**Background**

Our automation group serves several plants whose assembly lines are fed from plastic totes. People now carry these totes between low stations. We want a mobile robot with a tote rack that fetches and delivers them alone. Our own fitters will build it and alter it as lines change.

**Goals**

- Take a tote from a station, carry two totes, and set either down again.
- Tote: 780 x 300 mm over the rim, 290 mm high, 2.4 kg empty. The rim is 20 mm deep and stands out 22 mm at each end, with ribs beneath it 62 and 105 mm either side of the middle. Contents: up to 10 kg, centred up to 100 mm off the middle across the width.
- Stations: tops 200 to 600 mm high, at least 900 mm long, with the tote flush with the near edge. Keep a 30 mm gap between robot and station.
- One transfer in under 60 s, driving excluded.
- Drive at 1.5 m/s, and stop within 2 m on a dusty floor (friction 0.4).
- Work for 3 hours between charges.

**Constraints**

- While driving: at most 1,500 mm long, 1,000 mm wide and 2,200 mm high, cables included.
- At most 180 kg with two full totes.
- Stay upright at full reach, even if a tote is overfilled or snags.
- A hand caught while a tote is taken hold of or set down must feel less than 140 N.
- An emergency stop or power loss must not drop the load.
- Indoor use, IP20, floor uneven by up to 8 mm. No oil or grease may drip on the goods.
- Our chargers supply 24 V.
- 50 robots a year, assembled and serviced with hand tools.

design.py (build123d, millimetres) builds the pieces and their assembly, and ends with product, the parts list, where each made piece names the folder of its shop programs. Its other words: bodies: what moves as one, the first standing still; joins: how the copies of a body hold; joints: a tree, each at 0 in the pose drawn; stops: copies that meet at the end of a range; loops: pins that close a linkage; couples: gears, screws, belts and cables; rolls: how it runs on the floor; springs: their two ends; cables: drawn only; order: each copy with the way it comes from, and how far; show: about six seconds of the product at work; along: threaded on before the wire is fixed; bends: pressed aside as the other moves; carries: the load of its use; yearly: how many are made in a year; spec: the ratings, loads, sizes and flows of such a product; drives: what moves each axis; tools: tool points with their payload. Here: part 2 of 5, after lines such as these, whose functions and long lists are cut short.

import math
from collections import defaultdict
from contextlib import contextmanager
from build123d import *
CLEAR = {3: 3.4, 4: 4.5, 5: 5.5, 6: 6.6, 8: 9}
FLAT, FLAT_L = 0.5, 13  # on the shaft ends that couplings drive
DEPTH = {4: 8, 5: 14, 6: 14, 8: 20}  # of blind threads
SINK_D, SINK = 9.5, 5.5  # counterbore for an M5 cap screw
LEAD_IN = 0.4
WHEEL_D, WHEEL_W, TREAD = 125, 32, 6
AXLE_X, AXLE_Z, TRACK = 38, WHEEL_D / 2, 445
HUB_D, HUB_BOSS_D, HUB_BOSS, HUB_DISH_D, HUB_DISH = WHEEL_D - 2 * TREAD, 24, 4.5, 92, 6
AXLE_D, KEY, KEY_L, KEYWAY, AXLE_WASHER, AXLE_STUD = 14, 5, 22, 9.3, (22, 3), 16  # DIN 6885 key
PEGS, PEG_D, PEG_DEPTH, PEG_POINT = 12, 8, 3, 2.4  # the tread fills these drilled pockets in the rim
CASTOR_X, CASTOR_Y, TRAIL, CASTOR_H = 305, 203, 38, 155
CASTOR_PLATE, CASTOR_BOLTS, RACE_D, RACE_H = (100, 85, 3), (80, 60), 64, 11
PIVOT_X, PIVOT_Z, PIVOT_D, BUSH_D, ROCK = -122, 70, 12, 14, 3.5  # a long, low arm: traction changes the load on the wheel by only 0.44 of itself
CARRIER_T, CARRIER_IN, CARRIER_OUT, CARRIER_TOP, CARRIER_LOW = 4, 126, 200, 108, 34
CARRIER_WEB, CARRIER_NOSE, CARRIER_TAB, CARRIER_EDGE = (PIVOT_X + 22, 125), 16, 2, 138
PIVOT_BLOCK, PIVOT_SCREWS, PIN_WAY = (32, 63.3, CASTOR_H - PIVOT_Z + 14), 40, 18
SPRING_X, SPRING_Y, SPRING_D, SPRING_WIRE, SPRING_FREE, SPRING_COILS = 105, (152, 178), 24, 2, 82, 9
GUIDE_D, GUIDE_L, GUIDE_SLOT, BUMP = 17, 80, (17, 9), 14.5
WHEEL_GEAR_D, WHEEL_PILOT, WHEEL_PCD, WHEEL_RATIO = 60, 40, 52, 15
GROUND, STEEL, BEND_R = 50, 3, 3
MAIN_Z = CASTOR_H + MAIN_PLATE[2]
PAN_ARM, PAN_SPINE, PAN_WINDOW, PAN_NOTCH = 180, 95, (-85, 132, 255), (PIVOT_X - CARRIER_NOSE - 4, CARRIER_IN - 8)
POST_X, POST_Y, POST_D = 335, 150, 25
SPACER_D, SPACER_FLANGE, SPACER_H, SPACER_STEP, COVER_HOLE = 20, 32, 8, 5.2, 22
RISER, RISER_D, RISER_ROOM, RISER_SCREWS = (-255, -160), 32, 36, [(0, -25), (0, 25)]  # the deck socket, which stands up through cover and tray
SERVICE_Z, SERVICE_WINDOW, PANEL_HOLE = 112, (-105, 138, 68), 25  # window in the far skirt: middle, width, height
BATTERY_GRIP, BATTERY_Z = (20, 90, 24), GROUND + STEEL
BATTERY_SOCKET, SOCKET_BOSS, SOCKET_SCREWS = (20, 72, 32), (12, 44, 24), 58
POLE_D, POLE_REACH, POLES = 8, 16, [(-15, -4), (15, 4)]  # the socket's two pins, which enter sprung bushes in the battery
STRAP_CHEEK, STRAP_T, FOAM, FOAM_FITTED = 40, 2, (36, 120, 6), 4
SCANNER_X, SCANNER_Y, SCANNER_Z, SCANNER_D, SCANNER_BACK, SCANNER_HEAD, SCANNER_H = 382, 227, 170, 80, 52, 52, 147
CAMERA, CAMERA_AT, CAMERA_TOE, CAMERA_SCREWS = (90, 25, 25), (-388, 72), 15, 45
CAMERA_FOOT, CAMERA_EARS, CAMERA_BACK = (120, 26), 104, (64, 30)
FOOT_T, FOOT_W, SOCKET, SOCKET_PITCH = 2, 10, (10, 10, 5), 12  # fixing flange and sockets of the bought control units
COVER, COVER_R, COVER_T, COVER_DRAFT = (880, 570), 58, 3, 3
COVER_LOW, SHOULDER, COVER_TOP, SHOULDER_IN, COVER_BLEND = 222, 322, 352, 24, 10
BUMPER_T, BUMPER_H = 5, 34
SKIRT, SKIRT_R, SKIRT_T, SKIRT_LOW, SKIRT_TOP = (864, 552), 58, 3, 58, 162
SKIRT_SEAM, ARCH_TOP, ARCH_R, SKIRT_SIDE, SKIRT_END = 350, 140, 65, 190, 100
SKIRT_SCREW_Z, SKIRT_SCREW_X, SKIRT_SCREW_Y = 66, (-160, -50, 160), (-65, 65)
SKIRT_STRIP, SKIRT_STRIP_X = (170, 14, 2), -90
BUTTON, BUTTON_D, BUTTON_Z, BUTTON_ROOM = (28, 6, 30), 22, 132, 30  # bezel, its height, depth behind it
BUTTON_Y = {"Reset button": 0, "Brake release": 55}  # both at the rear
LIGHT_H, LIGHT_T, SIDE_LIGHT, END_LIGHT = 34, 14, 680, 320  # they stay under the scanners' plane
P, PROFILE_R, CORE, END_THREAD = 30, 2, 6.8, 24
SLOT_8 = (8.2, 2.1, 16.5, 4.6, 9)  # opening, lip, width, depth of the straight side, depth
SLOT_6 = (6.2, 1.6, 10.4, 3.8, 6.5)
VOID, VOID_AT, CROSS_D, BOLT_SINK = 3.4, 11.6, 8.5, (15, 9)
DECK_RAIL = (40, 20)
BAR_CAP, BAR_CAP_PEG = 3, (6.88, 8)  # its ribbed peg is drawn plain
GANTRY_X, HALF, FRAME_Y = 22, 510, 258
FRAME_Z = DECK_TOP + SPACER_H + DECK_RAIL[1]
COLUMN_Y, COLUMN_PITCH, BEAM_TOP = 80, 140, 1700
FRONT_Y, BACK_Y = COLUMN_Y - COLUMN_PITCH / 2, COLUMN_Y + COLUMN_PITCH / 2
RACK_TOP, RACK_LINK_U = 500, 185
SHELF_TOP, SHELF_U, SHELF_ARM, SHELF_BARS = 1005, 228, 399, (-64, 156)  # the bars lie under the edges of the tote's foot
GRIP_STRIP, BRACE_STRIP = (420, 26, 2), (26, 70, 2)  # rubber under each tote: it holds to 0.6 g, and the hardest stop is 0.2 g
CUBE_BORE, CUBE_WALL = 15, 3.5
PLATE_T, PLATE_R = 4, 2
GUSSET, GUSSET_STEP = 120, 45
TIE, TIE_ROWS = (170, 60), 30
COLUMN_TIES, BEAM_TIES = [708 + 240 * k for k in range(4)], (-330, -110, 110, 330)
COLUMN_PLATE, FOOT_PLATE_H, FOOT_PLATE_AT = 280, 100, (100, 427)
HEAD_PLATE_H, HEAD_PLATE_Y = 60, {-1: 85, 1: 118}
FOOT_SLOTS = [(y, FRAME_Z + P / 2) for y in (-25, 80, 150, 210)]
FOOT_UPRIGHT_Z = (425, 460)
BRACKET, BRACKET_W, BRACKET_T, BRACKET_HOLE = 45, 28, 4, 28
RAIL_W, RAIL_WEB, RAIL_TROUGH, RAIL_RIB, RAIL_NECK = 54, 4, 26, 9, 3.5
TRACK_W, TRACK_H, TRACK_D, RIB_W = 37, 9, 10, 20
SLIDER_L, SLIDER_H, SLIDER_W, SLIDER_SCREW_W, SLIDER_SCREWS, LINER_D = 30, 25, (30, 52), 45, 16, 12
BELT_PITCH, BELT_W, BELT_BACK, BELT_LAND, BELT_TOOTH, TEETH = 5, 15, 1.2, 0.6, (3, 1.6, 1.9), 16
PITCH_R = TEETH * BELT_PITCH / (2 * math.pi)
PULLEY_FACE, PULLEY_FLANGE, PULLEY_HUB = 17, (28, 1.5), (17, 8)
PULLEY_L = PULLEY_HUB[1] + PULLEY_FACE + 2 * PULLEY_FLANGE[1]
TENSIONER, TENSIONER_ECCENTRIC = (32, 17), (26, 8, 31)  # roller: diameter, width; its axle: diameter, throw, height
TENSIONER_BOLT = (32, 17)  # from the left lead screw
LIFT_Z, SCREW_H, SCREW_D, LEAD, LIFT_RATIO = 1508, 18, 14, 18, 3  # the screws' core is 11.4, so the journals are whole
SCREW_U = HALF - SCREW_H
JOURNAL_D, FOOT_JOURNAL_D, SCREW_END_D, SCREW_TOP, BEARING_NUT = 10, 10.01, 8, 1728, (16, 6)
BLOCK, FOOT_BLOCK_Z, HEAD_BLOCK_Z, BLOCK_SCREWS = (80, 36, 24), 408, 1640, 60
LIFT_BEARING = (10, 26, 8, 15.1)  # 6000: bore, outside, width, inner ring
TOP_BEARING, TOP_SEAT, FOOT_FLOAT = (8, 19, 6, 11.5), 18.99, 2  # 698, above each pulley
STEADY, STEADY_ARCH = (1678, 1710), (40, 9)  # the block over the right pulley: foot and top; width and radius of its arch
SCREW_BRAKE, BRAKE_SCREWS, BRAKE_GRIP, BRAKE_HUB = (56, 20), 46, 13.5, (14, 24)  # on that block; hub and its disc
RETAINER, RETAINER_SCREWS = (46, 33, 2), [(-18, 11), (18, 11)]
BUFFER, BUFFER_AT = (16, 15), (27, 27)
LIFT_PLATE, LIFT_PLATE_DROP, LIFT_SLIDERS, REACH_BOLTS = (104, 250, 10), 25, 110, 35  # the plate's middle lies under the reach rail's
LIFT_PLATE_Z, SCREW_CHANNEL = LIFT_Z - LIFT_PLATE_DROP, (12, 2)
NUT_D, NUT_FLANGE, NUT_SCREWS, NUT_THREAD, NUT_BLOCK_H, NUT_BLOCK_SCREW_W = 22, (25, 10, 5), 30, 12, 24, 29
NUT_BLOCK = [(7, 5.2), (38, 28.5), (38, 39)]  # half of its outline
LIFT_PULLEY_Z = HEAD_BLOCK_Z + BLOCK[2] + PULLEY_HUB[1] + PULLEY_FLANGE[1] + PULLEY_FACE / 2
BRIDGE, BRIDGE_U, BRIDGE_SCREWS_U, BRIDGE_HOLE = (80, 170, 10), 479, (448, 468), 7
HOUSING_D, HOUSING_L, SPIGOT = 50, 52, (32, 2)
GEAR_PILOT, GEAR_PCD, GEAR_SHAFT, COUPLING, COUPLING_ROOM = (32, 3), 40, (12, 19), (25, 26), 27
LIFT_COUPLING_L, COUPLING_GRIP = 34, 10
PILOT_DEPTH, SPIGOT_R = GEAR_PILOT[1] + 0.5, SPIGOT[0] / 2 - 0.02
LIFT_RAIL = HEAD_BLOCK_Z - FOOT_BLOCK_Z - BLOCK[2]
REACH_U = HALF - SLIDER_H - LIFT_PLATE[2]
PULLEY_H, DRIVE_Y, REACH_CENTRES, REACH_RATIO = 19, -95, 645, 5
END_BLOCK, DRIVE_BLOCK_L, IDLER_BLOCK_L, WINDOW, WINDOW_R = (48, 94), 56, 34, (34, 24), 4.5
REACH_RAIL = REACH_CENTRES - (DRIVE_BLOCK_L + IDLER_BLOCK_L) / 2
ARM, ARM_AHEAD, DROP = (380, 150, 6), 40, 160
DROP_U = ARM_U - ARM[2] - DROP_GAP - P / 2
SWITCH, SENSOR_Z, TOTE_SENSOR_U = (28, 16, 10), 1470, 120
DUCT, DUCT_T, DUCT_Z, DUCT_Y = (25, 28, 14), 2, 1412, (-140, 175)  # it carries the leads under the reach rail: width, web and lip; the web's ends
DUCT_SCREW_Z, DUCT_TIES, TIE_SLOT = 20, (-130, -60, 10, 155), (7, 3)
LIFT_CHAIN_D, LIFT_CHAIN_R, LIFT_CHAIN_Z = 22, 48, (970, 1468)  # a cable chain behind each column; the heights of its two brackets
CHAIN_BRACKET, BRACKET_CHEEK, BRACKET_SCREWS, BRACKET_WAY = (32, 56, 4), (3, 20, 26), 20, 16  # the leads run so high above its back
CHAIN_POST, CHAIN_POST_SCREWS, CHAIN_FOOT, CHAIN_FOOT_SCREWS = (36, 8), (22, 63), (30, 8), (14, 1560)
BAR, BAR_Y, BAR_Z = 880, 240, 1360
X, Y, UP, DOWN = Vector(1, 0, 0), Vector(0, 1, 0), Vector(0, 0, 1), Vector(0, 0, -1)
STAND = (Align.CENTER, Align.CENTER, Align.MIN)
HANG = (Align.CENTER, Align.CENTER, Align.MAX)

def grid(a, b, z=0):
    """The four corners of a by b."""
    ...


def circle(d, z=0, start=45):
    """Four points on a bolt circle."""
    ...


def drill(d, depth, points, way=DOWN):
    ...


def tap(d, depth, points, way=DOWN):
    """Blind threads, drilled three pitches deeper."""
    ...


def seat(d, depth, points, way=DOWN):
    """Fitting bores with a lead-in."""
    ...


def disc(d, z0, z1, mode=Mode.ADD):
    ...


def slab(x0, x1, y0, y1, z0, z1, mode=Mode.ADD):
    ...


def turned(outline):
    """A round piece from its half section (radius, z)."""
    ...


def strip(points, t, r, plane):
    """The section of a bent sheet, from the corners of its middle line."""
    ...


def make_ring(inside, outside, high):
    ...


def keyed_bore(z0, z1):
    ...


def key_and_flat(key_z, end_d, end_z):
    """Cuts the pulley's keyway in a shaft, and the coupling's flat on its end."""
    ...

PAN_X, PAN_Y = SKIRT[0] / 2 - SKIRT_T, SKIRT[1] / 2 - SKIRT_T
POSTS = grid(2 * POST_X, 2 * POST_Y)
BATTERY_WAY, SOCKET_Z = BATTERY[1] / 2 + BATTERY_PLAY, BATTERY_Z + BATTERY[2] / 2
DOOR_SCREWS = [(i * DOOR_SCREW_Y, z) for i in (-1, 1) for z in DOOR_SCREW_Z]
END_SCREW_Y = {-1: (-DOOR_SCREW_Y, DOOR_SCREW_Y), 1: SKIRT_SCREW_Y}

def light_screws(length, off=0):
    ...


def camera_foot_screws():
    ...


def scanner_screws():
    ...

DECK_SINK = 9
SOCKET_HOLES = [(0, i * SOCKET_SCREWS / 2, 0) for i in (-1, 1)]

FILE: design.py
def make_battery_socket():
    """It lies on the strap at x = 0, and its leads leave through the strap."""
    with BuildPart() as socket:
        Box(*BATTERY_SOCKET, align=(Align.MAX, Align.CENTER, Align.CENTER))
        chamfer(socket.edges().group_by(Axis.X)[0], 3)
        Box(*SOCKET_BOSS, align=(Align.MIN, Align.CENTER, Align.CENTER))
        drill(4, DEPTH[4], SOCKET_HOLES, -X)
        drill(POLE_D, BATTERY_SOCKET[0] + SOCKET_BOSS[0], [(SOCKET_BOSS[0], *p) for p in POLES], -X)
    return socket.part


def make_battery_contact():
    """A pole of the socket; its lead is crimped on at z = 0."""
    r, long = POLE_D / 2, SOCKET_BOSS[0] + BATTERY_SOCKET[0] + POLE_REACH
    return turned([(0, 0), (r, 0), (r, long - 2), (r - 1, long), (0, long)])


def make_battery_pad():
    with BuildPart() as pad:
        Box(*FOAM, align=STAND)
    return pad.part


def make_battery_strap():
    """It stops the battery and holds its back end; the middle of that end is its origin."""
    y, t = BATTERY_WAY + STRAP_T / 2, STRAP_T
    with BuildPart() as strap:
        section = strip([(-STRAP_CHEEK, -y), (t / 2, -y), (t / 2, y), (-STRAP_CHEEK, y)], t, t, Plane.XY.offset(BATTERY_Z - SOCKET_Z))
        extrude(section, amount=CASTOR_H - BATTERY_Z, dir=UP)
        Box(2 * t, SOCKET_BOSS[1] + 1, SOCKET_BOSS[2] + 1, mode=Mode.SUBTRACT)
        drill(CLEAR[4], t, SOCKET_HOLES, X)
    return strap.part


def make_battery_door():
    """It lies behind the front skirt; y is the height above the floor."""
    with BuildPart() as door:
        with BuildSketch():
            with Locations((0, GROUND)):
                RectangleRounded(2 * PAN_SPINE, CASTOR_H - GROUND - 1, PLATE_R, align=(Align.CENTER, Align.MIN))
            with Locations(*[(y, SKIRT_SCREW_Z) for y in END_SCREW_Y[-1]]):
                Circle(CLEAR[5] / 2, mode=Mode.SUBTRACT)
        extrude(amount=STEEL)
        with Locations(*[(*p, STEEL) for p in DOOR_SCREWS]):
            CounterSinkHole(CLEAR[4] / 2, DECK_SINK / 2, counter_sink_angle=90)
    return door.part


def make_scanner_head():
    """The scanner hangs head down, and looks along its own -y and to both sides."""
    r = SCANNER_D / 2
    return turned([(0, 0), (r - 3, 0), (r, 3), (r, 14), (r - 2, 16), (r - 9, SCANNER_HEAD), (0, SCANNER_HEAD)])


def make_scanner_body():
    with BuildPart() as case:
        disc(SCANNER_D, SCANNER_HEAD, SCANNER_H)
        slab(-SCANNER_D / 2, SCANNER_D / 2, 0, SCANNER_BACK, SCANNER_HEAD, SCANNER_H)
        drill(5, 9, [(x, SCANNER_BACK, z + MAIN_Z - SCANNER_Z) for x, z in scanner_screws()], -Y)
    return case.part


CAMERA_Z = 20


def make_camera():
    with BuildPart() as camera:
        with BuildSketch(Plane.XZ):
            SlotOverall(CAMERA[0], CAMERA[2])
        extrude(amount=CAMERA[1])
        drill(9, 1, [(x, -CAMERA[1], 0) for x in (-32, -17, 12, 32)], Y)
        drill(3, 6, [(i * CAMERA_SCREWS / 2, 0, 0) for i in (-1, 1)], -Y)
    return camera.part


def make_camera_bracket():
    t = STRAP_T
    with BuildPart() as bracket:
        extrude(strip([(-CAMERA_FOOT[1], t / 2), (t / 2, t / 2), (t / 2, CAMERA_BACK[1])], t, t, Plane.YZ), amount=CAMERA_BACK[0] / 2, both=True)
        slab(-CAMERA_FOOT[0] / 2, CAMERA_FOOT[0] / 2, -CAMERA_FOOT[1], -2 * t, 0, t)
        drill(CLEAR[4], t, camera_foot_screws(), UP)
        drill(CLEAR[3], t, [(i * CAMERA_SCREWS / 2, 0, CAMERA_Z) for i in (-1, 1)], Y)
    return bracket.part


def make_light(length):
    """An LED bar under an opal diffuser. It stands on the main plate, with its back at y = 0."""
    with BuildPart() as light:
        slab(-length / 2 + 16, length / 2 - 16, -LIGHT_T, 0, 0, LIGHT_H)
        fillet(light.edges().filter_by(Axis.X).group_by(Axis.Y)[0].sort_by(Axis.Z)[-1], 10)
        slab(-length / 2, length / 2, 1 - LIGHT_T, -1, 0, FOOT_T)
        drill(CLEAR[4], FOOT_T, light_screws(length), UP)
    return light.part


def cover_body(wall=0):
    """The cover's outside, or with wall the room in it: drafted sides, a sloping shoulder and a flat deck."""
    lean, slope = math.radians(COVER_DRAFT), math.atan2(SHOULDER_IN, COVER_TOP - SHOULDER)
    foot, knee = wall / math.cos(lean), SHOULDER - wall * (math.cos(lean) - math.cos(slope)) / math.sin(slope - lean)
    knee_in = foot + (knee - COVER_LOW) * math.tan(lean)
    with BuildPart() as body:
        with BuildSketch(Plane.XY.offset(COVER_LOW)):
            RectangleRounded(COVER[0] - 2 * foot, COVER[1] - 2 * foot, COVER_R - foot)
        extrude(amount=knee - COVER_LOW, taper=COVER_DRAFT)
        with BuildSketch(Plane.XY.offset(knee)):
            RectangleRounded(COVER[0] - 2 * knee_in, COVER[1] - 2 * knee_in, COVER_R - knee_in)
        extrude(amount=COVER_TOP - wall - knee, taper=math.degrees(slope))
        fillet([e for e in body.edges() if e.bounding_box().size.Z < 0.01 and e.center().Z > COVER_LOW + 1], COVER_BLEND - wall)
    return body.part


def make_top_cover():
    """Formed from 4.75 sheet: the top keeps most of that and the sides thin."""  # the wall is drawn at its mean
    with BuildPart() as cover:
        add(cover_body())
        add(cover_body(COVER_T), mode=Mode.SUBTRACT)
        drill(COVER_HOLE, COVER_T, [(x, y, COVER_TOP) for x, y, _ in POSTS])
        drill(RISER_ROOM, COVER_T, [(*RISER, COVER_TOP)])
    return cover.part


def make_bumper():
    with BuildPart() as band:
        with BuildSketch(Plane.XY.offset(COVER_LOW)):
            RectangleRounded(COVER[0] + 2 * BUMPER_T, COVER[1] + 2 * BUMPER_T, COVER_R + BUMPER_T)
        extrude(amount=BUMPER_H)
        fillet([e for e in band.edges() if e.bounding_box().size.Z < 0.01], 3.5)
        with BuildSketch(Plane.XY.offset(COVER_LOW)):
            RectangleRounded(*COVER, COVER_R)
        extrude(amount=BUMPER_H, taper=COVER_DRAFT, mode=Mode.SUBTRACT)
    return band.part


def skirt_outline(half, tongue, screws):
    """A skirt panel in the flat: a band, and under it a tongue between two wheel arches."""
    with BuildSketch() as panel:
        Polygon((-half, SKIRT_TOP), (-half, ARCH_TOP), (-tongue, ARCH_TOP), (-tongue, SKIRT_LOW), (tongue, SKIRT_LOW), (tongue, ARCH_TOP), (half, ARCH_TOP), (half, SKIRT_TOP), align=None)
        fillet([v for v in panel.vertices() if abs(abs(v.X) - tongue) < 0.01 and abs(v.Y - ARCH_TOP) < 0.01], ARCH_R)
        fillet([v for v in panel.vertices() if abs(v.Y - SKIRT_LOW) < 0.01], 8)
        with Locations(*[(x, SKIRT_SCREW_Z) for x in screws]):
            Circle(CLEAR[5] / 2, mode=Mode.SUBTRACT)
    return panel.sketch


def make_side_skirt():
    with BuildPart() as skirt:
        extrude(skirt_outline(SKIRT_SEAM - 0.5, SKIRT_SIDE, SKIRT_SCREW_X), amount=SKIRT_T)
    return skirt.part


def make_service_skirt():
    """The far side's skirt, with a window for the isolator, the charging socket and the fuses."""
    x, wide, high = SERVICE_WINDOW
    with BuildPart() as skirt:
        add(make_side_skirt())
        with BuildSketch(), Locations((x, SERVICE_Z)):
            RectangleRounded(wide, high, 8)
        extrude(amount=SKIRT_T, mode=Mode.SUBTRACT)
    return skirt.part


def wrapped_skirt(screws):
    """It wraps round both corners, as far as the side skirts."""
    x, y = PAN_X + SKIRT_T / 2, PAN_Y + SKIRT_T / 2
    with BuildPart() as skirt:
        extrude(strip([(SKIRT_SEAM, -y), (x, -y), (x, y), (SKIRT_SEAM, y)], SKIRT_T, SKIRT_R - SKIRT_T, Plane.XY), amount=SKIRT_TOP, dir=UP)
        extrude(Plane.YZ * skirt_outline(SKIRT[1], SKIRT_END, screws), amount=SKIRT[0], mode=Mode.INTERSECT)
    return skirt.part


def make_end_skirt():
    with BuildPart() as skirt:
        add(wrapped_skirt(END_SCREW_Y[1]))
        drill(BUTTON_ROOM, SKIRT_T, [(PAN_X, y, BUTTON_Z) for y in BUTTON_Y.values()], X)
    return skirt.part


def make_front_skirt():
    return wrapped_skirt(END_SCREW_Y[-1])


def make_skirt_strip():
    return flat_plate(*SKIRT_STRIP, {CLEAR[5]: [(x - SKIRT_STRIP_X, 0) for x in SKIRT_SCREW_X[:2]]})


def make_castor_plate():
    with BuildPart() as plate:
        with BuildSketch():
            RectangleRounded(*CASTOR_PLATE[:2], 8)
            with Locations(*grid(*CASTOR_BOLTS)):
                Circle(CLEAR[8] / 2, mode=Mode.SUBTRACT)
        extrude(amount=-CASTOR_PLATE[2])
        disc(RACE_D, -CASTOR_PLATE[2] - RACE_H, -CASTOR_PLATE[2])
        disc(16, -CASTOR_PLATE[2] - RACE_H - 4, 0)
        disc(26, -CASTOR_PLATE[2] - RACE_H - 7, -CASTOR_PLATE[2] - RACE_H - 3.2)
    return plate.part


def make_castor_fork():
    top, axle, out = -CASTOR_PLATE[2] - RACE_H - 0.1, AXLE_Z - CASTOR_H, WHEEL_W / 2 + 5
    with BuildPart() as fork:
        with BuildSketch(Plane.XZ):
            Polygon((-30, top), (-24, top - 30), (TRAIL - 10, axle - 9), (TRAIL + 10, axle + 6), (32, top - 22), (30, top), align=None)
            with Locations((TRAIL, axle)):
                Circle(14)
        extrude(amount=out, both=True)
        slab(-40, 60, 3 - out, out - 3, axle - 20, top - 3, Mode.SUBTRACT)
        disc(RACE_D, top - 3, top)
        disc(16.2, top - 3, top, Mode.SUBTRACT)
        with Locations(Plane((TRAIL, 0, axle), z_dir=Y)):
            Cylinder(5, 2 * out + 6)
    return fork.part


def make_castor_wheel():
    """A grey tread between smooth thread guards."""
    r, w = WHEEL_D / 2, WHEEL_W / 2
    with BuildPart() as wheel:
        add(turned([(5.05, -w - 1.8), (14, -w - 1.8), (r - 13, 1 - w), (r - 12, -w), (r, -w), (r, w), (r - 12, w), (r - 13, w - 1), (14, w + 1.8), (5.05, w + 1.8)]))
        fillet([e for e in wheel.edges().filter_by(GeomType.CIRCLE) if e.radius > r - 0.1], 7)
    return wheel.part


def carrier(s):
    """The rocker that carries a gearmotor; s is the side of the base."""
    t, mid = CARRIER_T, CARRIER_T / 2
    nose, web0, web1 = PIVOT_X - CARRIER_NOSE, *CARRIER_WEB
    under = CARRIER_TOP - 3 * t
    with BuildPart() as rocker:
        section = [(CARRIER_IN + mid, PIVOT_Z - CARRIER_NOSE), (CARRIER_IN + mid, CARRIER_TOP - mid), (CARRIER_OUT - mid, CARRIER_TOP - mid), (CARRIER_OUT - mid, CARRIER_LOW)]
        extrude(strip(section, t, t, Plane.YZ.offset(nose)), amount=web1 - nose, dir=X)
        slab(nose, web0, 0, CARRIER_OUT, under, CARRIER_TOP, Mode.SUBTRACT)
        slab(CARRIER_TAB, web1, 0, CARRIER_EDGE, 0, CARRIER_TOP, Mode.SUBTRACT)
        with BuildSketch(Plane.XZ.offset(-CARRIER_OUT)):
            Polygon((nose, PIVOT_Z - CARRIER_NOSE), (nose, 0), (web1, 0), (web1, PIVOT_Z - CARRIER_NOSE), (AXLE_X + 30, CARRIER_LOW), (AXLE_X - 30, CARRIER_LOW), (web0, PIVOT_Z - CARRIER_NOSE), align=None)
            with Locations((AXLE_X, AXLE_Z)):
                Circle(WHEEL_PILOT / 2 + 0.15)
                with Locations(*circle(WHEEL_PCD)):
                    Circle(CLEAR[5] / 2)
        extrude(amount=t, mode=Mode.SUBTRACT)
        drill(BUSH_D, CARRIER_OUT, [(PIVOT_X, 0, PIVOT_Z)], Y)
        with BuildSketch(Plane.XY.offset(CARRIER_TOP)):
            with Locations(*[(SPRING_X, y) for y in SPRING_Y]):
                SlotOverall(*GUIDE_SLOT)
        extrude(amount=-t, mode=Mode.SUBTRACT)
        if s < 0:
            mirror(about=Plane.XZ, mode=Mode.REPLACE)
    return rocker.part


def make_left_carrier():
    return carrier(-1)


def make_right_carrier():
    return carrier(1)


def make_pivot_block():
    """It hangs under the main plate, from z = 0."""
    length, width, high = PIVOT_BLOCK
    with BuildPart() as block:
        Box(length, width, high, align=HANG)
        seat(PIVOT_D, width, [(0, width / 2, PIVOT_Z - CASTOR_H)], -Y)
        tap(6, DEPTH[6], [(0, i * PIVOT_SCREWS / 2, 0) for i in (-1, 1)])
        drill(5, PIVOT_Z - CASTOR_H + high, [(0, 0, -high)], UP)
    return block.part


PIN_D, PIN_L, PIN_HEAD = PIVOT_D - 0.02, CARRIER_OUT - CARRIER_IN + 4, (16, 3)


def make_pivot_pin():
    r, head = PIN_D / 2, PIN_HEAD[0] / 2
    return turned([(0, -PIN_L), (r - 1, -PIN_L), (r, 1 - PIN_L), (r, 0), (head, 0), (head, PIN_HEAD[1]), (0, PIN_HEAD[1])])


def make_pivot_bush():
    r = PIVOT_D / 2 + 0.03
    return turned([(r, -1), (10, -1), (10, 0), (BUSH_D / 2, 0), (BUSH_D / 2, CARRIER_T), (r, CARRIER_T)])


SPRING_L = CASTOR_H - CARRIER_TOP


def make_wheel_spring():
    """Two springs of 60 N and the drive's weight press a wheel down with 215 N; it travels 10 mm either way."""
    return make_ring(SPRING_D - 2 * SPRING_WIRE, SPRING_D, SPRING_L)


def make_spring_guide():
    """Its shoulder is the bump stop, and the nut on its M8 end is the droop stop."""
    step = BUMP - SPRING_L
    with BuildPart() as guide:
        add(turned([(0, 0), (0, -GUIDE_L), (3.2, -GUIDE_L), (4, 0.8 - GUIDE_L), (4, step), (GUIDE_D / 2, step), (GUIDE_D / 2, -LEAD_IN), (GUIDE_D / 2 - LEAD_IN, 0)]))
        tap(6, DEPTH[6], [(0, 0, 0)])
    return guide.part


HUB_IN = -WHEEL_W / 2 - HUB_BOSS
HUB_OUT = WHEEL_W / 2 - HUB_DISH


def peg_ways():
    return [X.rotate(Axis.Z, 360 * (k + 0.5) / PEGS) for k in range(PEGS)]


def pegs(mode):
    with Locations(*[Plane(way * (HUB_D / 2), z_dir=-way) for way in peg_ways()]):
        add(turned([(0, -1), (PEG_D / 2, -1), (PEG_D / 2, PEG_DEPTH), (0, PEG_DEPTH + PEG_POINT)]), mode=mode)


def make_wheel_hub():
    r, w = AXLE_D / 2, WHEEL_W / 2
    with BuildPart() as hub:
        add(turned([(r + LEAD_IN, HUB_IN), (HUB_BOSS_D / 2, HUB_IN), (HUB_BOSS_D / 2, -w), (HUB_D / 2, -w), (HUB_D / 2, w), (HUB_DISH_D / 2, w), (HUB_DISH_D / 2, HUB_OUT), (r, HUB_OUT), (r, HUB_IN + LEAD_IN)]))
        slab(0, KEYWAY, -KEY / 2, KEY / 2, HUB_IN, HUB_OUT, Mode.SUBTRACT)
        pegs(Mode.SUBTRACT)
    return hub.part


def make_wheel_tread():
    """Its pegs lock it to the hub, round the rim and across it."""
    with BuildPart() as tread:
        Cylinder(WHEEL_D / 2, WHEEL_W)
        fillet(tread.edges().filter_by(GeomType.CIRCLE), 4)
        Cylinder(HUB_D / 2, WHEEL_W, mode=Mode.SUBTRACT)
        pegs(Mode.ADD)
    return tread.part


def make_axle_washer():
    return make_ring(CLEAR[8], *AXLE_WASHER)


def make_axle_key():
    with BuildPart() as key:
        with BuildSketch(Plane.YZ.offset(AXLE_D / 2 - 3)):
            SlotOverall(KEY_L, KEY, rotation=90)
        extrude(amount=KEY)
    return key.part


# The wheel's gearmotor: its flange lies on z = 0, the shaft points to +z
WHEEL_GEAR_L, WHEEL_STACK, WHEEL_BRAKE, WHEEL_ENCODER = 62, 80, 24, 16
WHEEL_Z = TRACK / 2 - CARRIER_OUT + CARRIER_T


def make_wheel_gearbox():
    with BuildPart() as case:
        disc(WHEEL_GEAR_D, -WHEEL_GEAR_L, 0)
        disc(WHEEL_PILOT, 0, 3)
        disc(17.1, -WHEEL_GEAR_L, 3, Mode.SUBTRACT)
        disc(46, -WHEEL_GEAR_L, -24, Mode.SUBTRACT)
        drill(5, 10, circle(WHEEL_PCD))
    return case.part


def make_wheel_axle():
    end = WHEEL_Z + HUB_OUT - 1
    with BuildPart() as shaft:
        add(turned([(0, -40), (6, -40), (6, -56), (22, -56), (22, -24.2), (8.5, -24.2), (8.5, WHEEL_Z + HUB_IN), (AXLE_D / 2, WHEEL_Z + HUB_IN), (AXLE_D / 2, end - LEAD_IN), (AXLE_D / 2 - LEAD_IN, end), (4, end), (4, end + AXLE_STUD), (0, end + AXLE_STUD)]))
        with Locations((0, 0, WHEEL_Z + (HUB_IN + HUB_OUT) / 2)):
            add(make_axle_key(), mode=Mode.SUBTRACT)
    return shaft.part


def make_wheel_stator():
    z = -WHEEL_GEAR_L
    return turned([(5.05, z), (31, z), (31, z - WHEEL_STACK), (5.05, z - WHEEL_STACK), (5.05, z - WHEEL_STACK + 9), (17.5, z - WHEEL_STACK + 9), (17.5, z - 9), (5.05, z - 9)])


def make_wheel_rotor():
    z = -WHEEL_GEAR_L
    return turned([(0, -41), (5, -41), (5, z - 9.2), (17, z - 9.2), (17, z - WHEEL_STACK + 9.2), (5, z - WHEEL_STACK + 9.2), (5, z - WHEEL_STACK - WHEEL_BRAKE - 6), (0, z - WHEEL_STACK - WHEEL_BRAKE - 6)])


def make_wheel_brake():
    z = -WHEEL_GEAR_L - WHEEL_STACK
    return turned([(5.2, z), (28, z), (28, z - WHEEL_BRAKE), (5.2, z - WHEEL_BRAKE)])


def make_wheel_encoder():
    z = -WHEEL_GEAR_L - WHEEL_STACK - WHEEL_BRAKE
    return turned([(5.2, z), (22, z), (22, z - WHEEL_ENCODER), (0, z - WHEEL_ENCODER), (0, z - 7), (5.2, z - 7)])


# ---- Frame

SPAN, SIDE_L, UPRIGHT_L, POST_L = 2 * (HALF - P), 2 * (FRAME_Y - P), BEAM_TOP - FRAME_Z - P, SHELF_TOP - FRAME_Z - P
PROFILES = {  # length, tapped ends, cross holes, counterbored cross holes
    "Frame rail": [SPAN, (0, SPAN), (), [(SPAN / 2 - GANTRY_X + i * POST_X, 1) for i in (-1, 1)]],
    "Side rail": [SIDE_L, (0, SIDE_L), [SIDE_L / 2 + FRONT_Y]],
    "Upright": [UPRIGHT_L, (), [UPRIGHT_L - P / 2], [(RACK_TOP - P / 2 - FRAME_Z - P, 1)]],
    "Beam rail": [SPAN, (0, SPAN)],
    "Rack rail": [SPAN, (0, SPAN), (), [(SPAN / 2 + i * u, side) for i in (-1, 1) for u, side in ((RACK_LINK_U, -1), (SHELF_U, 1))]],
    "Rack link": [COLUMN_PITCH - P, (0, COLUMN_PITCH - P)],
    "Brace": [FRAME_Y - P + FRONT_Y - P / 2, (0,)],
    "Shelf post": [POST_L],
    "Shelf arm": [SHELF_ARM, (), (), [(y + FRAME_Y - P, 1) for y in SHELF_BARS]],
    "Shelf bar": [2 * SHELF_U - P, (0, 2 * SHELF_U - P)],
    "Drop profile": [DROP, (0, DROP)],
    "Gripper bar": [BAR, (), (), [(BAR / 2 + i * DROP_U, 1) for i in (-1, 1)]],
}


def slot_outline(slot, face):
    """A T-slot in a face that lies so far along +y."""
    opening, lip, width, side, deep = slot
    half = [(opening / 2, face), (opening / 2, face - lip), (width / 2, face - lip), (width / 2, face - side), (width / 2 - deep + side, face - deep)]
    return half[::-1] + [(-x, y) for x, y in half]


def profile_section():
    with BuildSketch() as section:
        RectangleRounded(P, P, PROFILE_R)
        with PolarLocations(0, 4):
            Polygon(*slot_outline(SLOT_8, P / 2), align=None, mode=Mode.SUBTRACT)
        with GridLocations(2 * VOID_AT, 2 * VOID_AT, 2, 2):
            Rectangle(VOID, VOID, mode=Mode.SUBTRACT)
        Circle(CORE / 2, mode=Mode.SUBTRACT)
    return section.sketch


def profile(length, threads=(), cross=(), sunk=()):
    """A length of 30 x 30 along z. threads: the ends that are tapped M8; cross: where holes pass through it along x; sunk: the like with a counterbore, each with its side."""
    with BuildPart() as bar:
        extrude(profile_section(), amount=length)
        for z in threads:
            drill(8, END_THREAD, [(0, 0, z)], DOWN if z else UP)
        for z in [*cross, *[z for z, _ in sunk]]:
            drill(CROSS_D, P, [(-P / 2, 0, z)], X)
        for z, side in sunk:
            drill(*BOLT_SINK, [(side * P / 2, 0, z)], -side * X)
    return bar.part


def make_frame_rail():
    return profile(*PROFILES["Frame rail"])


def make_side_rail():
    return profile(*PROFILES["Side rail"])


def make_upright():
    return profile(*PROFILES["Upright"])


def make_beam_rail():
    return profile(*PROFILES["Beam rail"])


def make_rack_rail():
    return profile(*PROFILES["Rack rail"])


def make_rack_link():
    return profile(*PROFILES["Rack link"])


def make_brace():
    return profile(*PROFILES["Brace"])


def make_shelf_post():
    return profile(*PROFILES["Shelf post"])


def make_shelf_arm():
    return profile(*PROFILES["Shelf arm"])


def make_shelf_bar():
    return profile(*PROFILES["Shelf bar"])


def make_grip_strip(size=GRIP_STRIP):
    with BuildPart() as rubber:
        Box(*size, align=STAND)
    return rubber.part


def make_bar_cap():
    with BuildPart() as cap:
        with BuildSketch():
            RectangleRounded(P, P, PROFILE_R)
        extrude(amount=BAR_CAP)
        chamfer(cap.edges().group_by(Axis.Z)[-1], 0.8)
        disc(BAR_CAP_PEG[0], -BAR_CAP_PEG[1], 0)
    return cap.part


def deck_rail_section():
    wide, high = DECK_RAIL
    with BuildSketch() as section:
        RectangleRounded(wide, high, 1.5)
        for s in (-1, 1):
            with Locations((s * high / 2, 0)):
                for turn in (0, 180, -90 * s):
                    with Locations(Rot(0, 0, turn)):
                        Polygon(*slot_outline(SLOT_6, high / 2), align=None, mode=Mode.SUBTRACT)
                Circle(2.1, mode=Mode.SUBTRACT)
    return section.sketch


DECK_RAIL_THREADS = (P / 2 - FRAME_Y, FRONT_Y, FRAME_Y - P / 2)


def make_deck_rail():
    with BuildPart() as rail:
        extrude(deck_rail_section(), amount=FRAME_Y, both=True)
        drill(CROSS_D, DECK_RAIL[1], [(0, -DECK_RAIL[1] / 2, i * POST_Y) for i in (-1, 1)], Y)
        drill(8, DECK_RAIL[1], [(0, -DECK_RAIL[1] / 2, y) for y in DECK_RAIL_THREADS], Y)
    return rail.part


def make_corner_cube():
    """Two rails meet its +x and +y faces."""
    with BuildPart() as cube:
        Box(P, P, P)
        for way in (X, Y):
            drill(CUBE_BORE, P - CUBE_WALL, [way * (-P / 2)], way)
            drill(CLEAR[8], P, [way * (-P / 2)], way)
    return cube.part


def flat_plate(width, high, thick, holes, r=PLATE_R):
    """holes: the places for each size of screw."""
    with BuildPart() as plate:
        with BuildSketch():
            RectangleRounded(width, high, r)
            for d, points in holes.items():
                with Locations(*points):
                    Circle(d / 2, mode=Mode.SUBTRACT)
        extrude(amount=thick)
    return plate.part


GUSSET_LEG = [P / 2 + k * GUSSET_STEP for k in (1, 2)]


def make_gusset():
    with BuildPart() as gusset:
        with BuildSketch() as outline:
            Polygon((0, 0), (GUSSET, 0), (GUSSET, P), (P, GUSSET), (0, GUSSET), align=None)
            fillet(outline.vertices(), PLATE_R)
            with Locations((P / 2, P / 2), *[(a, P / 2) for a in GUSSET_LEG], *[(P / 2, a) for a in GUSSET_LEG]):
                Circle(CLEAR[6] / 2, mode=Mode.SUBTRACT)
        extrude(amount=PLATE_T)
    return gusset.part


def make_tie_plate():
    return flat_plate(*TIE, PLATE_T, {CLEAR[6]: grid(COLUMN_PITCH, TIE_ROWS) + grid(2 * RIB_W, TIE_ROWS)})


def block_screws(z):
    return [(COLUMN_Y + i * BLOCK_SCREWS / 2, z + BLOCK[2] / 2) for i in (-1, 1)]


def about(centre, points):
    return [(y - centre[0], z - centre[1]) for y, z in points]


FOOT_UPRIGHTS = [(y, z) for y in (FRONT_Y, BACK_Y) for z in FOOT_UPRIGHT_Z]
HEAD_UPRIGHTS = [(y, BEAM_TOP - HEAD_PLATE_H + P / 2) for y in (FRONT_Y, BACK_Y)]
STEADY_SCREW_Z = (STEADY[0] + BEAM_TOP) / 2 - 1

STEADY_SCREWS = [(y, STEADY_SCREW_Z) for y, _ in block_screws(0)]
HEAD_RAILS = [(y, BEAM_TOP - P / 2) for y in (FRONT_Y, BACK_Y)]


def make_foot_plate():
    small = about(FOOT_PLATE_AT, FOOT_SLOTS + FOOT_UPRIGHTS + block_screws(FOOT_BLOCK_Z))
    return flat_plate(COLUMN_PLATE, FOOT_PLATE_H, PLATE_T, {CLEAR[6]: small, CLEAR[8]: about(FOOT_PLATE_AT, [(FRONT_Y, FRAME_Z + P / 2)])})


def head_plate(s):
    centre = (HEAD_PLATE_Y[s], BEAM_TOP - HEAD_PLATE_H / 2)
    return flat_plate(COLUMN_PLATE, HEAD_PLATE_H, PLATE_T, {CLEAR[6]: about(centre, HEAD_UPRIGHTS + block_screws(HEAD_BLOCK_Z) + STEADY_SCREWS * (s > 0)), CLEAR[8]: about(centre, HEAD_RAILS)})


def make_left_head_plate():
    return head_plate(-1)


def make_right_head_plate():
    return head_plate(1)


def make_corner_bracket():
    """Die cast, with two webs; its legs run along x and y."""
    with BuildPart() as bracket:
        with BuildSketch():
            Polygon((0, 0), (BRACKET, 0), (BRACKET, BRACKET_T), (BRACKET_T, BRACKET), (0, BRACKET), align=None)
        extrude(amount=BRACKET_W / 2, both=True)
        slab(BRACKET_T, BRACKET, BRACKET_T, BRACKET, 3 - BRACKET_W / 2, BRACKET_W / 2 - 3, Mode.SUBTRACT)
        drill(CLEAR[6], BRACKET_T, [(BRACKET_HOLE, 0, 0)], Y)
        drill(CLEAR[6], BRACKET_T, [(0, BRACKET_HOLE, 0)], X)
    return bracket.part


# ---- Guides and belts

def rail_section():
    with BuildSketch() as section:
        Rectangle(RAIL_W, RAIL_RIB, align=(Align.CENTER, Align.MIN))
        with Locations((0, RAIL_RIB)):
            Rectangle(2 * TRACK_W, RAIL_NECK, align=(Align.CENTER, Align.MAX))
            Rectangle(RAIL_TROUGH, RAIL_RIB - RAIL_WEB, align=(Align.CENTER, Align.MAX), mode=Mode.SUBTRACT)
        with Locations((-TRACK_W, TRACK_H), (TRACK_W, TRACK_H)):
            Circle(TRACK_D / 2)
    return section.sketch


LIFT_RAIL_THREADS = [(w, 0, z + dz - FOOT_BLOCK_Z - BLOCK[2]) for z in COLUMN_TIES for w, dz, _ in grid(2 * RIB_W, TIE_ROWS)]
REACH_RAIL_Y = DRIVE_Y + DRIVE_BLOCK_L / 2
REACH_RAIL_HOLES = [(w, 0, COLUMN_Y + dy - REACH_RAIL_Y) for w, dy, _ in grid(2 * RIB_W, 2 * REACH_BOLTS)]


def make_lift_rail():
    with BuildPart() as rail:
        extrude(rail_section(), amount=LIFT_RAIL)
        drill(6, RAIL_RIB, LIFT_RAIL_THREADS, Y)
    return rail.part


def make_reach_rail():
    with BuildPart() as rail:
        extrude(rail_section(), amount=REACH_RAIL)
        drill(CLEAR[6], RAIL_RIB, REACH_RAIL_HOLES, Y)
        for z, way in ((0, UP), (REACH_RAIL, DOWN)):
            tap(5, DEPTH[5], [(i * RIB_W, RAIL_RIB / 2, z) for i in (-1, 1)], way)
    return rail.part


def slider_gap():
    slab(0, TRACK_W, RAIL_RIB - RAIL_NECK - 0.8, RAIL_RIB + 0.8, -SLIDER_L, SLIDER_L, Mode.SUBTRACT)


def make_slider():
    """The pillow block for the track at +w."""
    with BuildPart() as block:
        slab(*SLIDER_W, 0.7, SLIDER_H, -SLIDER_L / 2, SLIDER_L / 2)
        with Locations((TRACK_W, TRACK_H)):
            Cylinder(LINER_D / 2, SLIDER_L, mode=Mode.SUBTRACT)
            Box(LINER_D + 2, 3, 4, mode=Mode.SUBTRACT)
        slider_gap()
        drill(5, 10, [(SLIDER_SCREW_W, SLIDER_H, i * SLIDER_SCREWS / 2) for i in (-1, 1)], -Y)
    return block.part


def make_slider_liner():
    """Its lug keeps it in the pillow block."""
    with BuildPart() as liner:
        with Locations((TRACK_W, TRACK_H)):
            Cylinder(LINER_D / 2, SLIDER_L)
            Box(LINER_D + 2, 3, 4)
            Cylinder(TRACK_D / 2 + 0.1, SLIDER_L, mode=Mode.SUBTRACT)
        slider_gap()
    return liner.part


def slider_screws(apart):
    return [(i * SLIDER_SCREW_W, j * apart + k * SLIDER_SCREWS / 2) for i in (-1, 1) for j in (-1, 1) for k in (-1, 1)]


def make_reach_pulley():
    """It has no hub. The middle of its teeth lies on z = 0; a key drives it, and the set screw at -y keeps its height."""
    root, tip, deep = BELT_TOOTH
    r, face = PITCH_R - BELT_LAND, PULLEY_FACE / 2
    end = face + PULLEY_FLANGE[1]
    with BuildPart() as pulley:
        with BuildSketch():
            Circle(r)
            with PolarLocations(0, TEETH, 180 / TEETH):
                Polygon((r + 0.3, -root / 2 - 0.2), (r + 0.3, root / 2 + 0.2), (r - deep - 0.2, tip / 2 + 0.1), (r - deep - 0.2, -tip / 2 - 0.1), align=None, mode=Mode.SUBTRACT)
        extrude(amount=face, both=True)
        disc(PULLEY_FLANGE[0], face, end)
        disc(PULLEY_FLANGE[0], -end, -face)
        keyed_bore(-end, end)
        drill(4, PULLEY_FLANGE[0], [(0, 0, 0)], -Y)
    return pulley.part


TENSIONER_DROP = BEAM_TOP - LIFT_PULLEY_Z + TENSIONER[1] / 2
TENSIONER_AT = (TENSIONER_BOLT[0] + TENSIONER_ECCENTRIC[1], TENSIONER_BOLT[1])


def make_tensioner_axle():
    """An eccentric under the motor bridge, from z = 0 down. It is turned by its hexagon and clamped, and takes up 2 mm of belt either way."""
    d, throw, high = TENSIONER_ECCENTRIC
    top, low = TENSIONER[1] - TENSIONER_DROP + 0.1, -TENSIONER_DROP - 0.1
    with BuildPart() as axle:
        add(turned([(0, 0), (d / 2 + 1, 0), (d / 2 + 1, top), (d / 2, top), (d / 2, low), (d / 2 + 1, low), (d / 2 + 1, low - 1), (0, low - 1)]))
        with BuildSketch(Plane.XY.offset(-high)):
            RegularPolygon(12, 6, major_radius=False)
        extrude(amount=high + low)
        drill(CLEAR[6], high, [(-throw, 0, 0)])
    return axle.part


def make_tensioner_roller():
    return make_ring(TENSIONER_ECCENTRIC[0] + 0.1, *TENSIONER)


def belt_legs(wheels):
    """wheels: centre and pitch radius, clockwise; a roller on the belt's back has a negative radius. A leg is a wrap and the run that leaves it."""
    runs = []
    for (a, ra), (b, rb) in zip(wheels, wheels[1:] + wheels[:1]):
        span = Vector(b) - Vector(a)
        runs.append((math.atan2(span.Y, span.X) + math.asin((rb - ra) / span.length), math.sqrt(span.length**2 - (rb - ra) ** 2)))
    return [(Vector(c), r, runs[k - 1][0], abs(r) * (math.copysign(1, r) * (runs[k - 1][0] - runs[k][0]) % math.tau), runs[k][1]) for k, (c, r) in enumerate(wheels)]


def belt_point(legs, s, h):
    """The point so far along the loop from where it meets the first pulley, and h outside the pitch line."""
    s %= sum(wrap + run for *_, wrap, run in legs)
    for centre, r, heading, wrap, run in legs:
        if s <= wrap + run + 1e-6:
            way = X.rotate(Axis.Z, math.degrees(heading - min(s, wrap) / r))
            return centre + UP.cross(way) * (r + h) + way * max(s - wrap, 0)
        s -= wrap + run


def make_belt(wheels, first_tooth):
    root, tip, deep = BELT_TOOTH
    tooth = [(-root / 2, -BELT_LAND), (-tip / 2, -BELT_LAND - deep), (tip / 2, -BELT_LAND - deep), (root / 2, -BELT_LAND)]
    legs, length = belt_legs(wheels), 0
    with BuildPart() as belt:
        with BuildLine(mode=Mode.PRIVATE) as back:
            for *_, wrap, run in legs:
                a, b, c, d = (belt_point(legs, length + s, BELT_BACK) for s in (0, wrap / 2, wrap, wrap + run))
                ThreePointArc(a, b, c)
                Line(c, d)
                length += wrap + run
        count = round(length / BELT_PITCH)
        teeth = [belt_point(legs, first_tooth + k * length / count + a, h) for k in range(count) for a, h in tooth]
        extrude(Face(back.wire(), [Wire.make_polygon(teeth)]), amount=BELT_W, dir=UP)
    return belt.part


LIFT_TOOTH = -2 * SCREW_U % BELT_PITCH / 2  # how far past the end of the straight run the first tooth lies


def make_lift_belt():
    return make_belt([((0, 0), PITCH_R), (TENSIONER_AT, -TENSIONER[0] / 2 - BELT_BACK), ((2 * SCREW_U, 0), PITCH_R)], LIFT_TOOTH)


def make_reach_belt():
    """It is an open length whose ends lie in the two clamps."""  # drawn closed between them
    return make_belt([((0, 0), PITCH_R), ((REACH_CENTRES, 0), PITCH_R)], BELT_PITCH / 2)


def make_coupling(bore, length):
    """A jaw coupling with clamping hubs. The gearbox's shaft enters from above, and the lower bore has a flat."""  # its spider isn't drawn
    with BuildPart() as coupling:
        disc(COUPLING[0], 0, length)
        with BuildSketch():
            Circle(bore / 2)
            with Locations((bore - FLAT, 0)):
                Rectangle(bore, bore, mode=Mode.SUBTRACT)
        extrude(amount=length / 2, mode=Mode.SUBTRACT)
        disc(GEAR_SHAFT[0], length / 2, length, Mode.SUBTRACT)
        for z in (0, length - 8):
            slab(-COUPLING[0], 0, -0.5, 0.5, z, z + 8, Mode.SUBTRACT)
    return coupling.part


# A geared stepper stands on its output flange at z = 0, with the shaft pointing down and its sockets at -y

def motor_levels(m):
    ring = m["flange"] + m["ring"]
    return m["flange"], ring, ring + m["adapter"], ring + m["adapter"] + m["stack"], ring + m["adapter"] + m["stack"] + m["cap"]


def square_case(side, z0, z1, corner):
    with BuildPart() as case:
        with BuildSketch(Plane.XY.offset(z0)) as outline:
            Rectangle(side, side)
            chamfer(outline.vertices(), corner)
        extrude(amount=z1 - z0)
    return case.part


def make_gear_flange(m):
    with BuildPart() as flange:
        disc(m["gear"], 0, m["flange"])
        disc(GEAR_PILOT[0], -GEAR_PILOT[1], 0)
        disc(GEAR_SHAFT[0] + 0.1, -GEAR_PILOT[1], m["flange"], Mode.SUBTRACT)
        drill(5, 11, circle(GEAR_PCD, start=m["holes"]), UP)
    return flange.part


def make_gear_ring(m):
    low, high, *_ = motor_levels(m)
    return turned([(19, low), (m["gear"] / 2, low), (m["gear"] / 2, high), (19, high)])


def make_gear_output(m):
    low, high, *_ = motor_levels(m)
    r, end = GEAR_SHAFT[0] / 2, -GEAR_SHAFT[1]
    return turned([(0, end), (r - LEAD_IN, end), (r, end + LEAD_IN), (r, low + 0.2), (18, low + 0.2), (18, high - 0.2), (5, high - 0.2), (5, low + 12), (0, low + 12)])


def make_motor_adapter(m):
    _, low, high, *_ = motor_levels(m)
    with BuildPart() as adapter:
        add(square_case(m["side"], low, high, 3))
        disc(26, low, high, Mode.SUBTRACT)
        drill(9, 2, [(m["side"] / 2, 0, (low + high) / 2)], -X)
    return adapter.part


def make_motor_stator(m):
    *_, low, high, _ = motor_levels(m)
    with BuildPart() as stator:
        add(square_case(m["side"], low, high, m["side"] // 10))
        disc(m["side"] * 0.6 + 0.6, low + 9, high - 9, Mode.SUBTRACT)
        disc(8.1, low, high, Mode.SUBTRACT)
    return stator.part


def make_motor_rotor(m):
    flange, _, low, high, _ = motor_levels(m)
    r = m["side"] * 0.3
    return turned([(0, flange + 13), (4, flange + 13), (4, low + 9.2), (r, low + 9.2), (r, high - 9.2), (4, high - 9.2), (4, high + 12), (0, high + 12)])


def motor_sockets(m):
    return [(i * 12, -m["side"] / 2 - 12, motor_levels(m)[4] - 13) for i in (-1, 1)]


def make_motor_cap(m):
    """It holds the encoder, on the lift also the brake, and two M12 sockets."""
    *_, low, high = motor_levels(m)
    with BuildPart() as cap:
        add(square_case(m["side"] + 2, low, high, 3))
        disc(8.4, low, low + 13, Mode.SUBTRACT)
        with Locations(*[Plane(p, z_dir=Y) for p in motor_sockets(m)]):
            Cylinder(8, 12, align=STAND)
    return cap.part


def make_switch(length=SWITCH[0]):
    """A switch or sensor, with its hole at the origin and its sensing end toward +x."""
    with BuildPart() as switch:
        slab(-10, length - 10, -SWITCH[1] / 2, SWITCH[1] / 2, 0, SWITCH[2])
        drill(CLEAR[6], SWITCH[2], [(0, 0, SWITCH[2])])
    return switch.part


# ---- Lift: x across the rail, y inward from its back, z up

BEARING_SEAT, TOP_ROOM = LIFT_BEARING[2], TOP_BEARING[1] - 3


def make_bearing_block():
    """At the head it holds the bearing that the screw hangs in; at the foot one floats in it."""
    wide, deep, high = BLOCK
    with BuildPart() as block:
        slab(-wide / 2, wide / 2, 0, deep, 0, high)
        seat(LIFT_BEARING[1], BEARING_SEAT, [(0, SCREW_H, high)])
        drill(LIFT_BEARING[1] - 4, high, [(0, SCREW_H, high)])
        drill(6, high, [(*BUFFER_AT, high)])
        tap(4, DEPTH[4], [(*p, high) for p in RETAINER_SCREWS])
        tap(6, DEPTH[6], [(i * BLOCK_SCREWS / 2, 0, high / 2) for i in (-1, 1)], Y)
    return block.part


def steady_outline():
    wide, (foot, top), half = BLOCK[0], STEADY, STEADY_ARCH[0] / 2
    with BuildSketch(Plane.XZ) as outline:
        right = [(half, BEAM_TOP), (half, foot), (wide / 2, foot), (wide / 2, top)]
        Polygon(*right, *[(-x, z) for x, z in right[::-1]], align=None)
        fillet(outline.vertices().filter_by_position(Axis.Y, BEAM_TOP - 1, BEAM_TOP + 1), STEADY_ARCH[1])
    return outline.sketch


BRAKE_HOLES = [(i * BRAKE_SCREWS / 2, SCREW_H, STEADY[1]) for i in (-1, 1)]


def make_steady_block():
    """It stands astride the right pulley, and its bearing takes the belt's pull from above; z is the height above the floor."""
    with BuildPart() as block:
        extrude(steady_outline(), amount=BLOCK[1], dir=Y)
        seat(TOP_SEAT, TOP_BEARING[2], [(0, SCREW_H, STEADY[1])])
        drill(TOP_ROOM, STEADY[1] - BEAM_TOP, [(0, SCREW_H, STEADY[1])])
        tap(6, DEPTH[6], [(y - COLUMN_Y, 0, z) for y, z in STEADY_SCREWS], Y)
        tap(4, DEPTH[4], BRAKE_HOLES)
    return block.part


FLAT_Z = SCREW_TOP - FLAT_L - STEADY[1]  # where the screw's flat begins, above the steady block


def make_screw_brake():
    """It stands on the steady block, over the right screw's end."""
    (d, high), (hub, plate) = SCREW_BRAKE, BRAKE_HUB
    holes = [(x, 0, high) for x, *_ in BRAKE_HOLES]
    with BuildPart() as brake:
        disc(d, 0, high)
        chamfer(brake.edges().group_by(Axis.Z)[-1], 1)
        disc(hub + 0.2, 0, high - 1.5, Mode.SUBTRACT)
        disc(plate + 0.2, FLAT_Z + 1.9, FLAT_Z + 6.1, Mode.SUBTRACT)
        drill(CLEAR[4], high, holes)
        drill(7.5, high - BRAKE_GRIP, holes)
    return brake.part


def make_screw_brake_hub():
    with BuildPart() as hub:
        disc(BRAKE_HUB[0], FLAT_Z + 0.5, FLAT_Z + FLAT_L - 1)
        disc(BRAKE_HUB[1], FLAT_Z + 2, FLAT_Z + 6)
        with BuildSketch():
            Circle(SCREW_END_D / 2)
            with Locations((SCREW_END_D - FLAT, 0)):
                Rectangle(SCREW_END_D, SCREW_END_D, mode=Mode.SUBTRACT)
        extrude(amount=SCREW_BRAKE[1], mode=Mode.SUBTRACT)
    return hub.part


def make_retainer():
    return flat_plate(*RETAINER, {LIFT_BEARING[1] - 4: [(0, 0)], CLEAR[4]: [(x, y - SCREW_H) for x, y in RETAINER_SCREWS]})


def make_buffer():
    with BuildPart() as buffer:
        disc(BUFFER[0], 0, BUFFER[1])
        disc(6, -10, 0)
    return buffer.part


FOOT_TOP, HEAD_TOP = FOOT_BLOCK_Z + BLOCK[2], HEAD_BLOCK_Z + BLOCK[2]
FOOT_SHOULDER, HEAD_SHOULDER, PULLEY_TOP = FOOT_TOP + FOOT_FLOAT, HEAD_TOP - BEARING_SEAT, HEAD_TOP + PULLEY_L
SCREW_THREAD, LIFT_KEY_Z = (PULLEY_TOP - 3, PULLEY_TOP + BEARING_NUT[1] + 1), HEAD_TOP + PULLEY_L / 2 - 2


def make_lead_screw():
    """Bought with its ends machined; z is the height above the floor. One nut clamps the pulley and the bearing against the upper shoulder."""  # its thread is drawn plain
    r, j, f, e, foot = SCREW_D / 2, JOURNAL_D / 2, FOOT_JOURNAL_D / 2, SCREW_END_D / 2, FOOT_SHOULDER - LIFT_BEARING[2] - 3
    with BuildPart() as screw:
        add(turned([(0, foot), (f - LEAD_IN, foot), (f, foot + LEAD_IN), (f, FOOT_SHOULDER), (r, FOOT_SHOULDER), (r, HEAD_SHOULDER), (j, HEAD_SHOULDER), (j, SCREW_THREAD[1]), (e + 0.8, SCREW_THREAD[1]), (e, SCREW_THREAD[1] + 0.8), (e, SCREW_TOP - LEAD_IN), (e - LEAD_IN, SCREW_TOP), (0, SCREW_TOP)]))
        key_and_flat(LIFT_KEY_Z, SCREW_END_D, SCREW_TOP)
    return screw.part


NUT_HOLES = [(i * NUT_SCREWS / 2, SCREW_H, 0) for i in (-1, 1)]


def make_lead_nut():
    """The nut block rests on its flange, at z = 0; two screws take its torque and any pull."""
    d, ear, thick = NUT_FLANGE
    with BuildPart() as nut:
        with BuildSketch():
            Circle(d / 2)
            SlotCenterToCenter(NUT_SCREWS, ear)
        extrude(amount=-thick)
        disc(NUT_D, 0, NUT_BLOCK_H)
        disc(SCREW_D + 0.1, -thick, NUT_BLOCK_H, Mode.SUBTRACT)
        drill(CLEAR[4], thick, [(x, 0, 0) for x, *_ in NUT_HOLES])
    return nut.part


NUT_BLOCK_SCREWS = [(i * NUT_BLOCK_SCREW_W, SLIDER_H + LIFT_PLATE[2] / 2) for i in (-1, 1)]


def nut_block_plan():
    with BuildSketch() as plan:
        Polygon(*NUT_BLOCK, *[(-x, y) for x, y in NUT_BLOCK[::-1]], align=None)
    return plan.sketch


def make_nut_block():
    with BuildPart() as block:
        extrude(nut_block_plan(), amount=NUT_BLOCK_H)
        seat(NUT_D, NUT_BLOCK_H, [(0, SCREW_H, 0)], UP)
        drill(CLEAR[5], NUT_BLOCK_H, NUT_BLOCK_SCREWS, UP)
        drill(SINK_D, SINK, NUT_BLOCK_SCREWS, UP)
        tap(4, NUT_THREAD, NUT_HOLES, UP)
    return block.part


DUCT_SCREWS = [(COLUMN_Y + i * REACH_BOLTS, DUCT_Z + DUCT_SCREW_Z) for i in (-1, 1)]
LIFT_PLATE_THREADS = {
    6: [(x, y + LIFT_PLATE_DROP) for x, y, _ in grid(2 * REACH_BOLTS, 2 * RIB_W)],
    4: [(i * CHAIN_POST_SCREWS[0] / 2, CHAIN_POST_SCREWS[1] + LIFT_PLATE_DROP) for i in (-1, 1)] + about((COLUMN_Y, LIFT_PLATE_Z), DUCT_SCREWS),
}


def make_lift_plate():
    """It lies on the sliders with its face z = 0; y is up."""
    wide, high, thick = LIFT_PLATE
    with BuildPart() as plate:
        Box(wide, high, thick, align=STAND)
        Box(SCREW_CHANNEL[0], high, SCREW_CHANNEL[1], align=STAND, mode=Mode.SUBTRACT)
        drill(CLEAR[5], thick, slider_screws(LIFT_SLIDERS), UP)
        drill(SINK_D, SINK, [(x, y, thick) for x, y in slider_screws(LIFT_SLIDERS)])
        for d, points in LIFT_PLATE_THREADS.items():
            drill(d, thick, points, UP)
        tap(5, DEPTH[5], [(x, -high / 2, thick / 2) for x, _ in NUT_BLOCK_SCREWS], Y)
    return plate.part


LIFT_CHAIN_U, DUCT_TAB_Y = HALF - P / 2, BACK_Y + P / 2 + 2 * (BRACKET_WAY + LIFT_CHAIN_R)


def duct(s):
    """A channel on the lift plate, whose face is x = 0. Behind the column its floor widens to a tab for the chain's moving end."""
    (wide, web, lip), t, (near, far) = DUCT, DUCT_T, DUCT_Y
    x, half, z = LIFT_CHAIN_U - REACH_U, CHAIN_BRACKET[0] / 2, LIFT_CHAIN_Z[1] - DUCT_Z
    end = DUCT_TAB_Y - 4 * t
    with BuildPart() as channel:
        extrude(strip([(-t / 2, web), (-t / 2, t / 2), (t / 2 - wide, t / 2), (t / 2 - wide, lip)], t, t, Plane.XZ.offset(-near)), amount=end - near, dir=Y)
        slab(-3 * t, 0, far, end, 0, web, Mode.SUBTRACT)
        with BuildSketch():
            Polygon((-3 * t, end - 45), (x + half, end - 20), (x + half, end), (-3 * t, end), align=None)
        extrude(amount=t)
        extrude(strip([(end, t / 2), (DUCT_TAB_Y + t / 2, t / 2), (DUCT_TAB_Y + t / 2, z + BRACKET_SCREWS)], t, t, Plane.YZ.offset(x)), amount=half, both=True)
        drill(CLEAR[6], t, [(x, DUCT_TAB_Y, z + i * BRACKET_SCREWS / 2) for i in (-1, 1)], Y)
        drill(CLEAR[4], t, [(0, y, DUCT_SCREW_Z) for y, _ in DUCT_SCREWS], -X)
        with BuildSketch(Plane.YZ), Locations(*[(y, DUCT_SCREW_Z) for y in DUCT_TIES]):
            SlotOverall(*TIE_SLOT)
        extrude(amount=-t, mode=Mode.SUBTRACT)
        if s < 0:
            mirror(about=Plane.YZ, mode=Mode.REPLACE)
    return channel.part


def make_left_duct():
    return duct(-1)


def make_right_duct():
    return duct(1)


BRIDGE_SEAT = BRIDGE[2] - SPIGOT[1] - 0.5
BRIDGE_SCREWS = [(SCREW_U - u, i * COLUMN_PITCH / 2) for u in BRIDGE_SCREWS_U for i in (-1, 1)]


def make_motor_bridge():
    """The lead screw passes its origin; +x is inward. Its bearing centres it, and with it the motor, on the screw before it is tightened."""
    with BuildPart() as bridge:
        with Locations((SCREW_U - BRIDGE_U, 0)):
            Box(*BRIDGE, align=STAND)
        seat(SPIGOT[0], BRIDGE[2] - BRIDGE_SEAT, [(0, 0, BRIDGE[2])])
        seat(TOP_SEAT, TOP_BEARING[2], [(0, 0, BRIDGE_SEAT)])
        drill(TOP_ROOM, BRIDGE[2], [(0, 0, 0)], UP)
        drill(CLEAR[5], BRIDGE[2], circle(GEAR_PCD), UP)
        drill(SINK_D, SINK, circle(GEAR_PCD), UP)
        drill(BRIDGE_HOLE, BRIDGE[2], BRIDGE_SCREWS, UP)
        drill(6, BRIDGE[2], [TENSIONER_BOLT], UP)
    return bridge.part


KEY_HOLE_D, HOUSING_KEYS = 6, [(7, HOUSING_D / 2, SCREW_TOP - COUPLING_GRIP + 4 - BEAM_TOP - BRIDGE[2])]


def make_coupling_housing():
    r, room, pilot = HOUSING_D / 2, COUPLING_ROOM / 2, GEAR_PILOT[0] / 2
    spigot, step = SPIGOT_R, HOUSING_L - PILOT_DEPTH
    with BuildPart() as housing:
        add(turned([(room, -SPIGOT[1]), (spigot - LEAD_IN, -SPIGOT[1]), (spigot, LEAD_IN - SPIGOT[1]), (spigot, 0), (r, 0), (r, HOUSING_L), (pilot + LEAD_IN, HOUSING_L), (pilot, HOUSING_L - LEAD_IN), (pilot, step), (room, step)]))
        drill(CLEAR[5], HOUSING_L, circle(GEAR_PCD), UP)
        drill(KEY_HOLE_D, r, HOUSING_KEYS, -Y)  # for the coupling's lower screw
    return housing.part


# ---- Reach: the end blocks stand about their pulleys, with the rail toward +y

BLOCK_TOP = END_BLOCK[1] / 2
RAIL_SCREWS, RAIL_SCREW_SINK = grid(2 * PULLEY_H - RAIL_RIB, 2 * RIB_W), 6
THROUGH_BOLTS = [(0, i * GEAR_PCD / 2) for i in (-1, 1)]
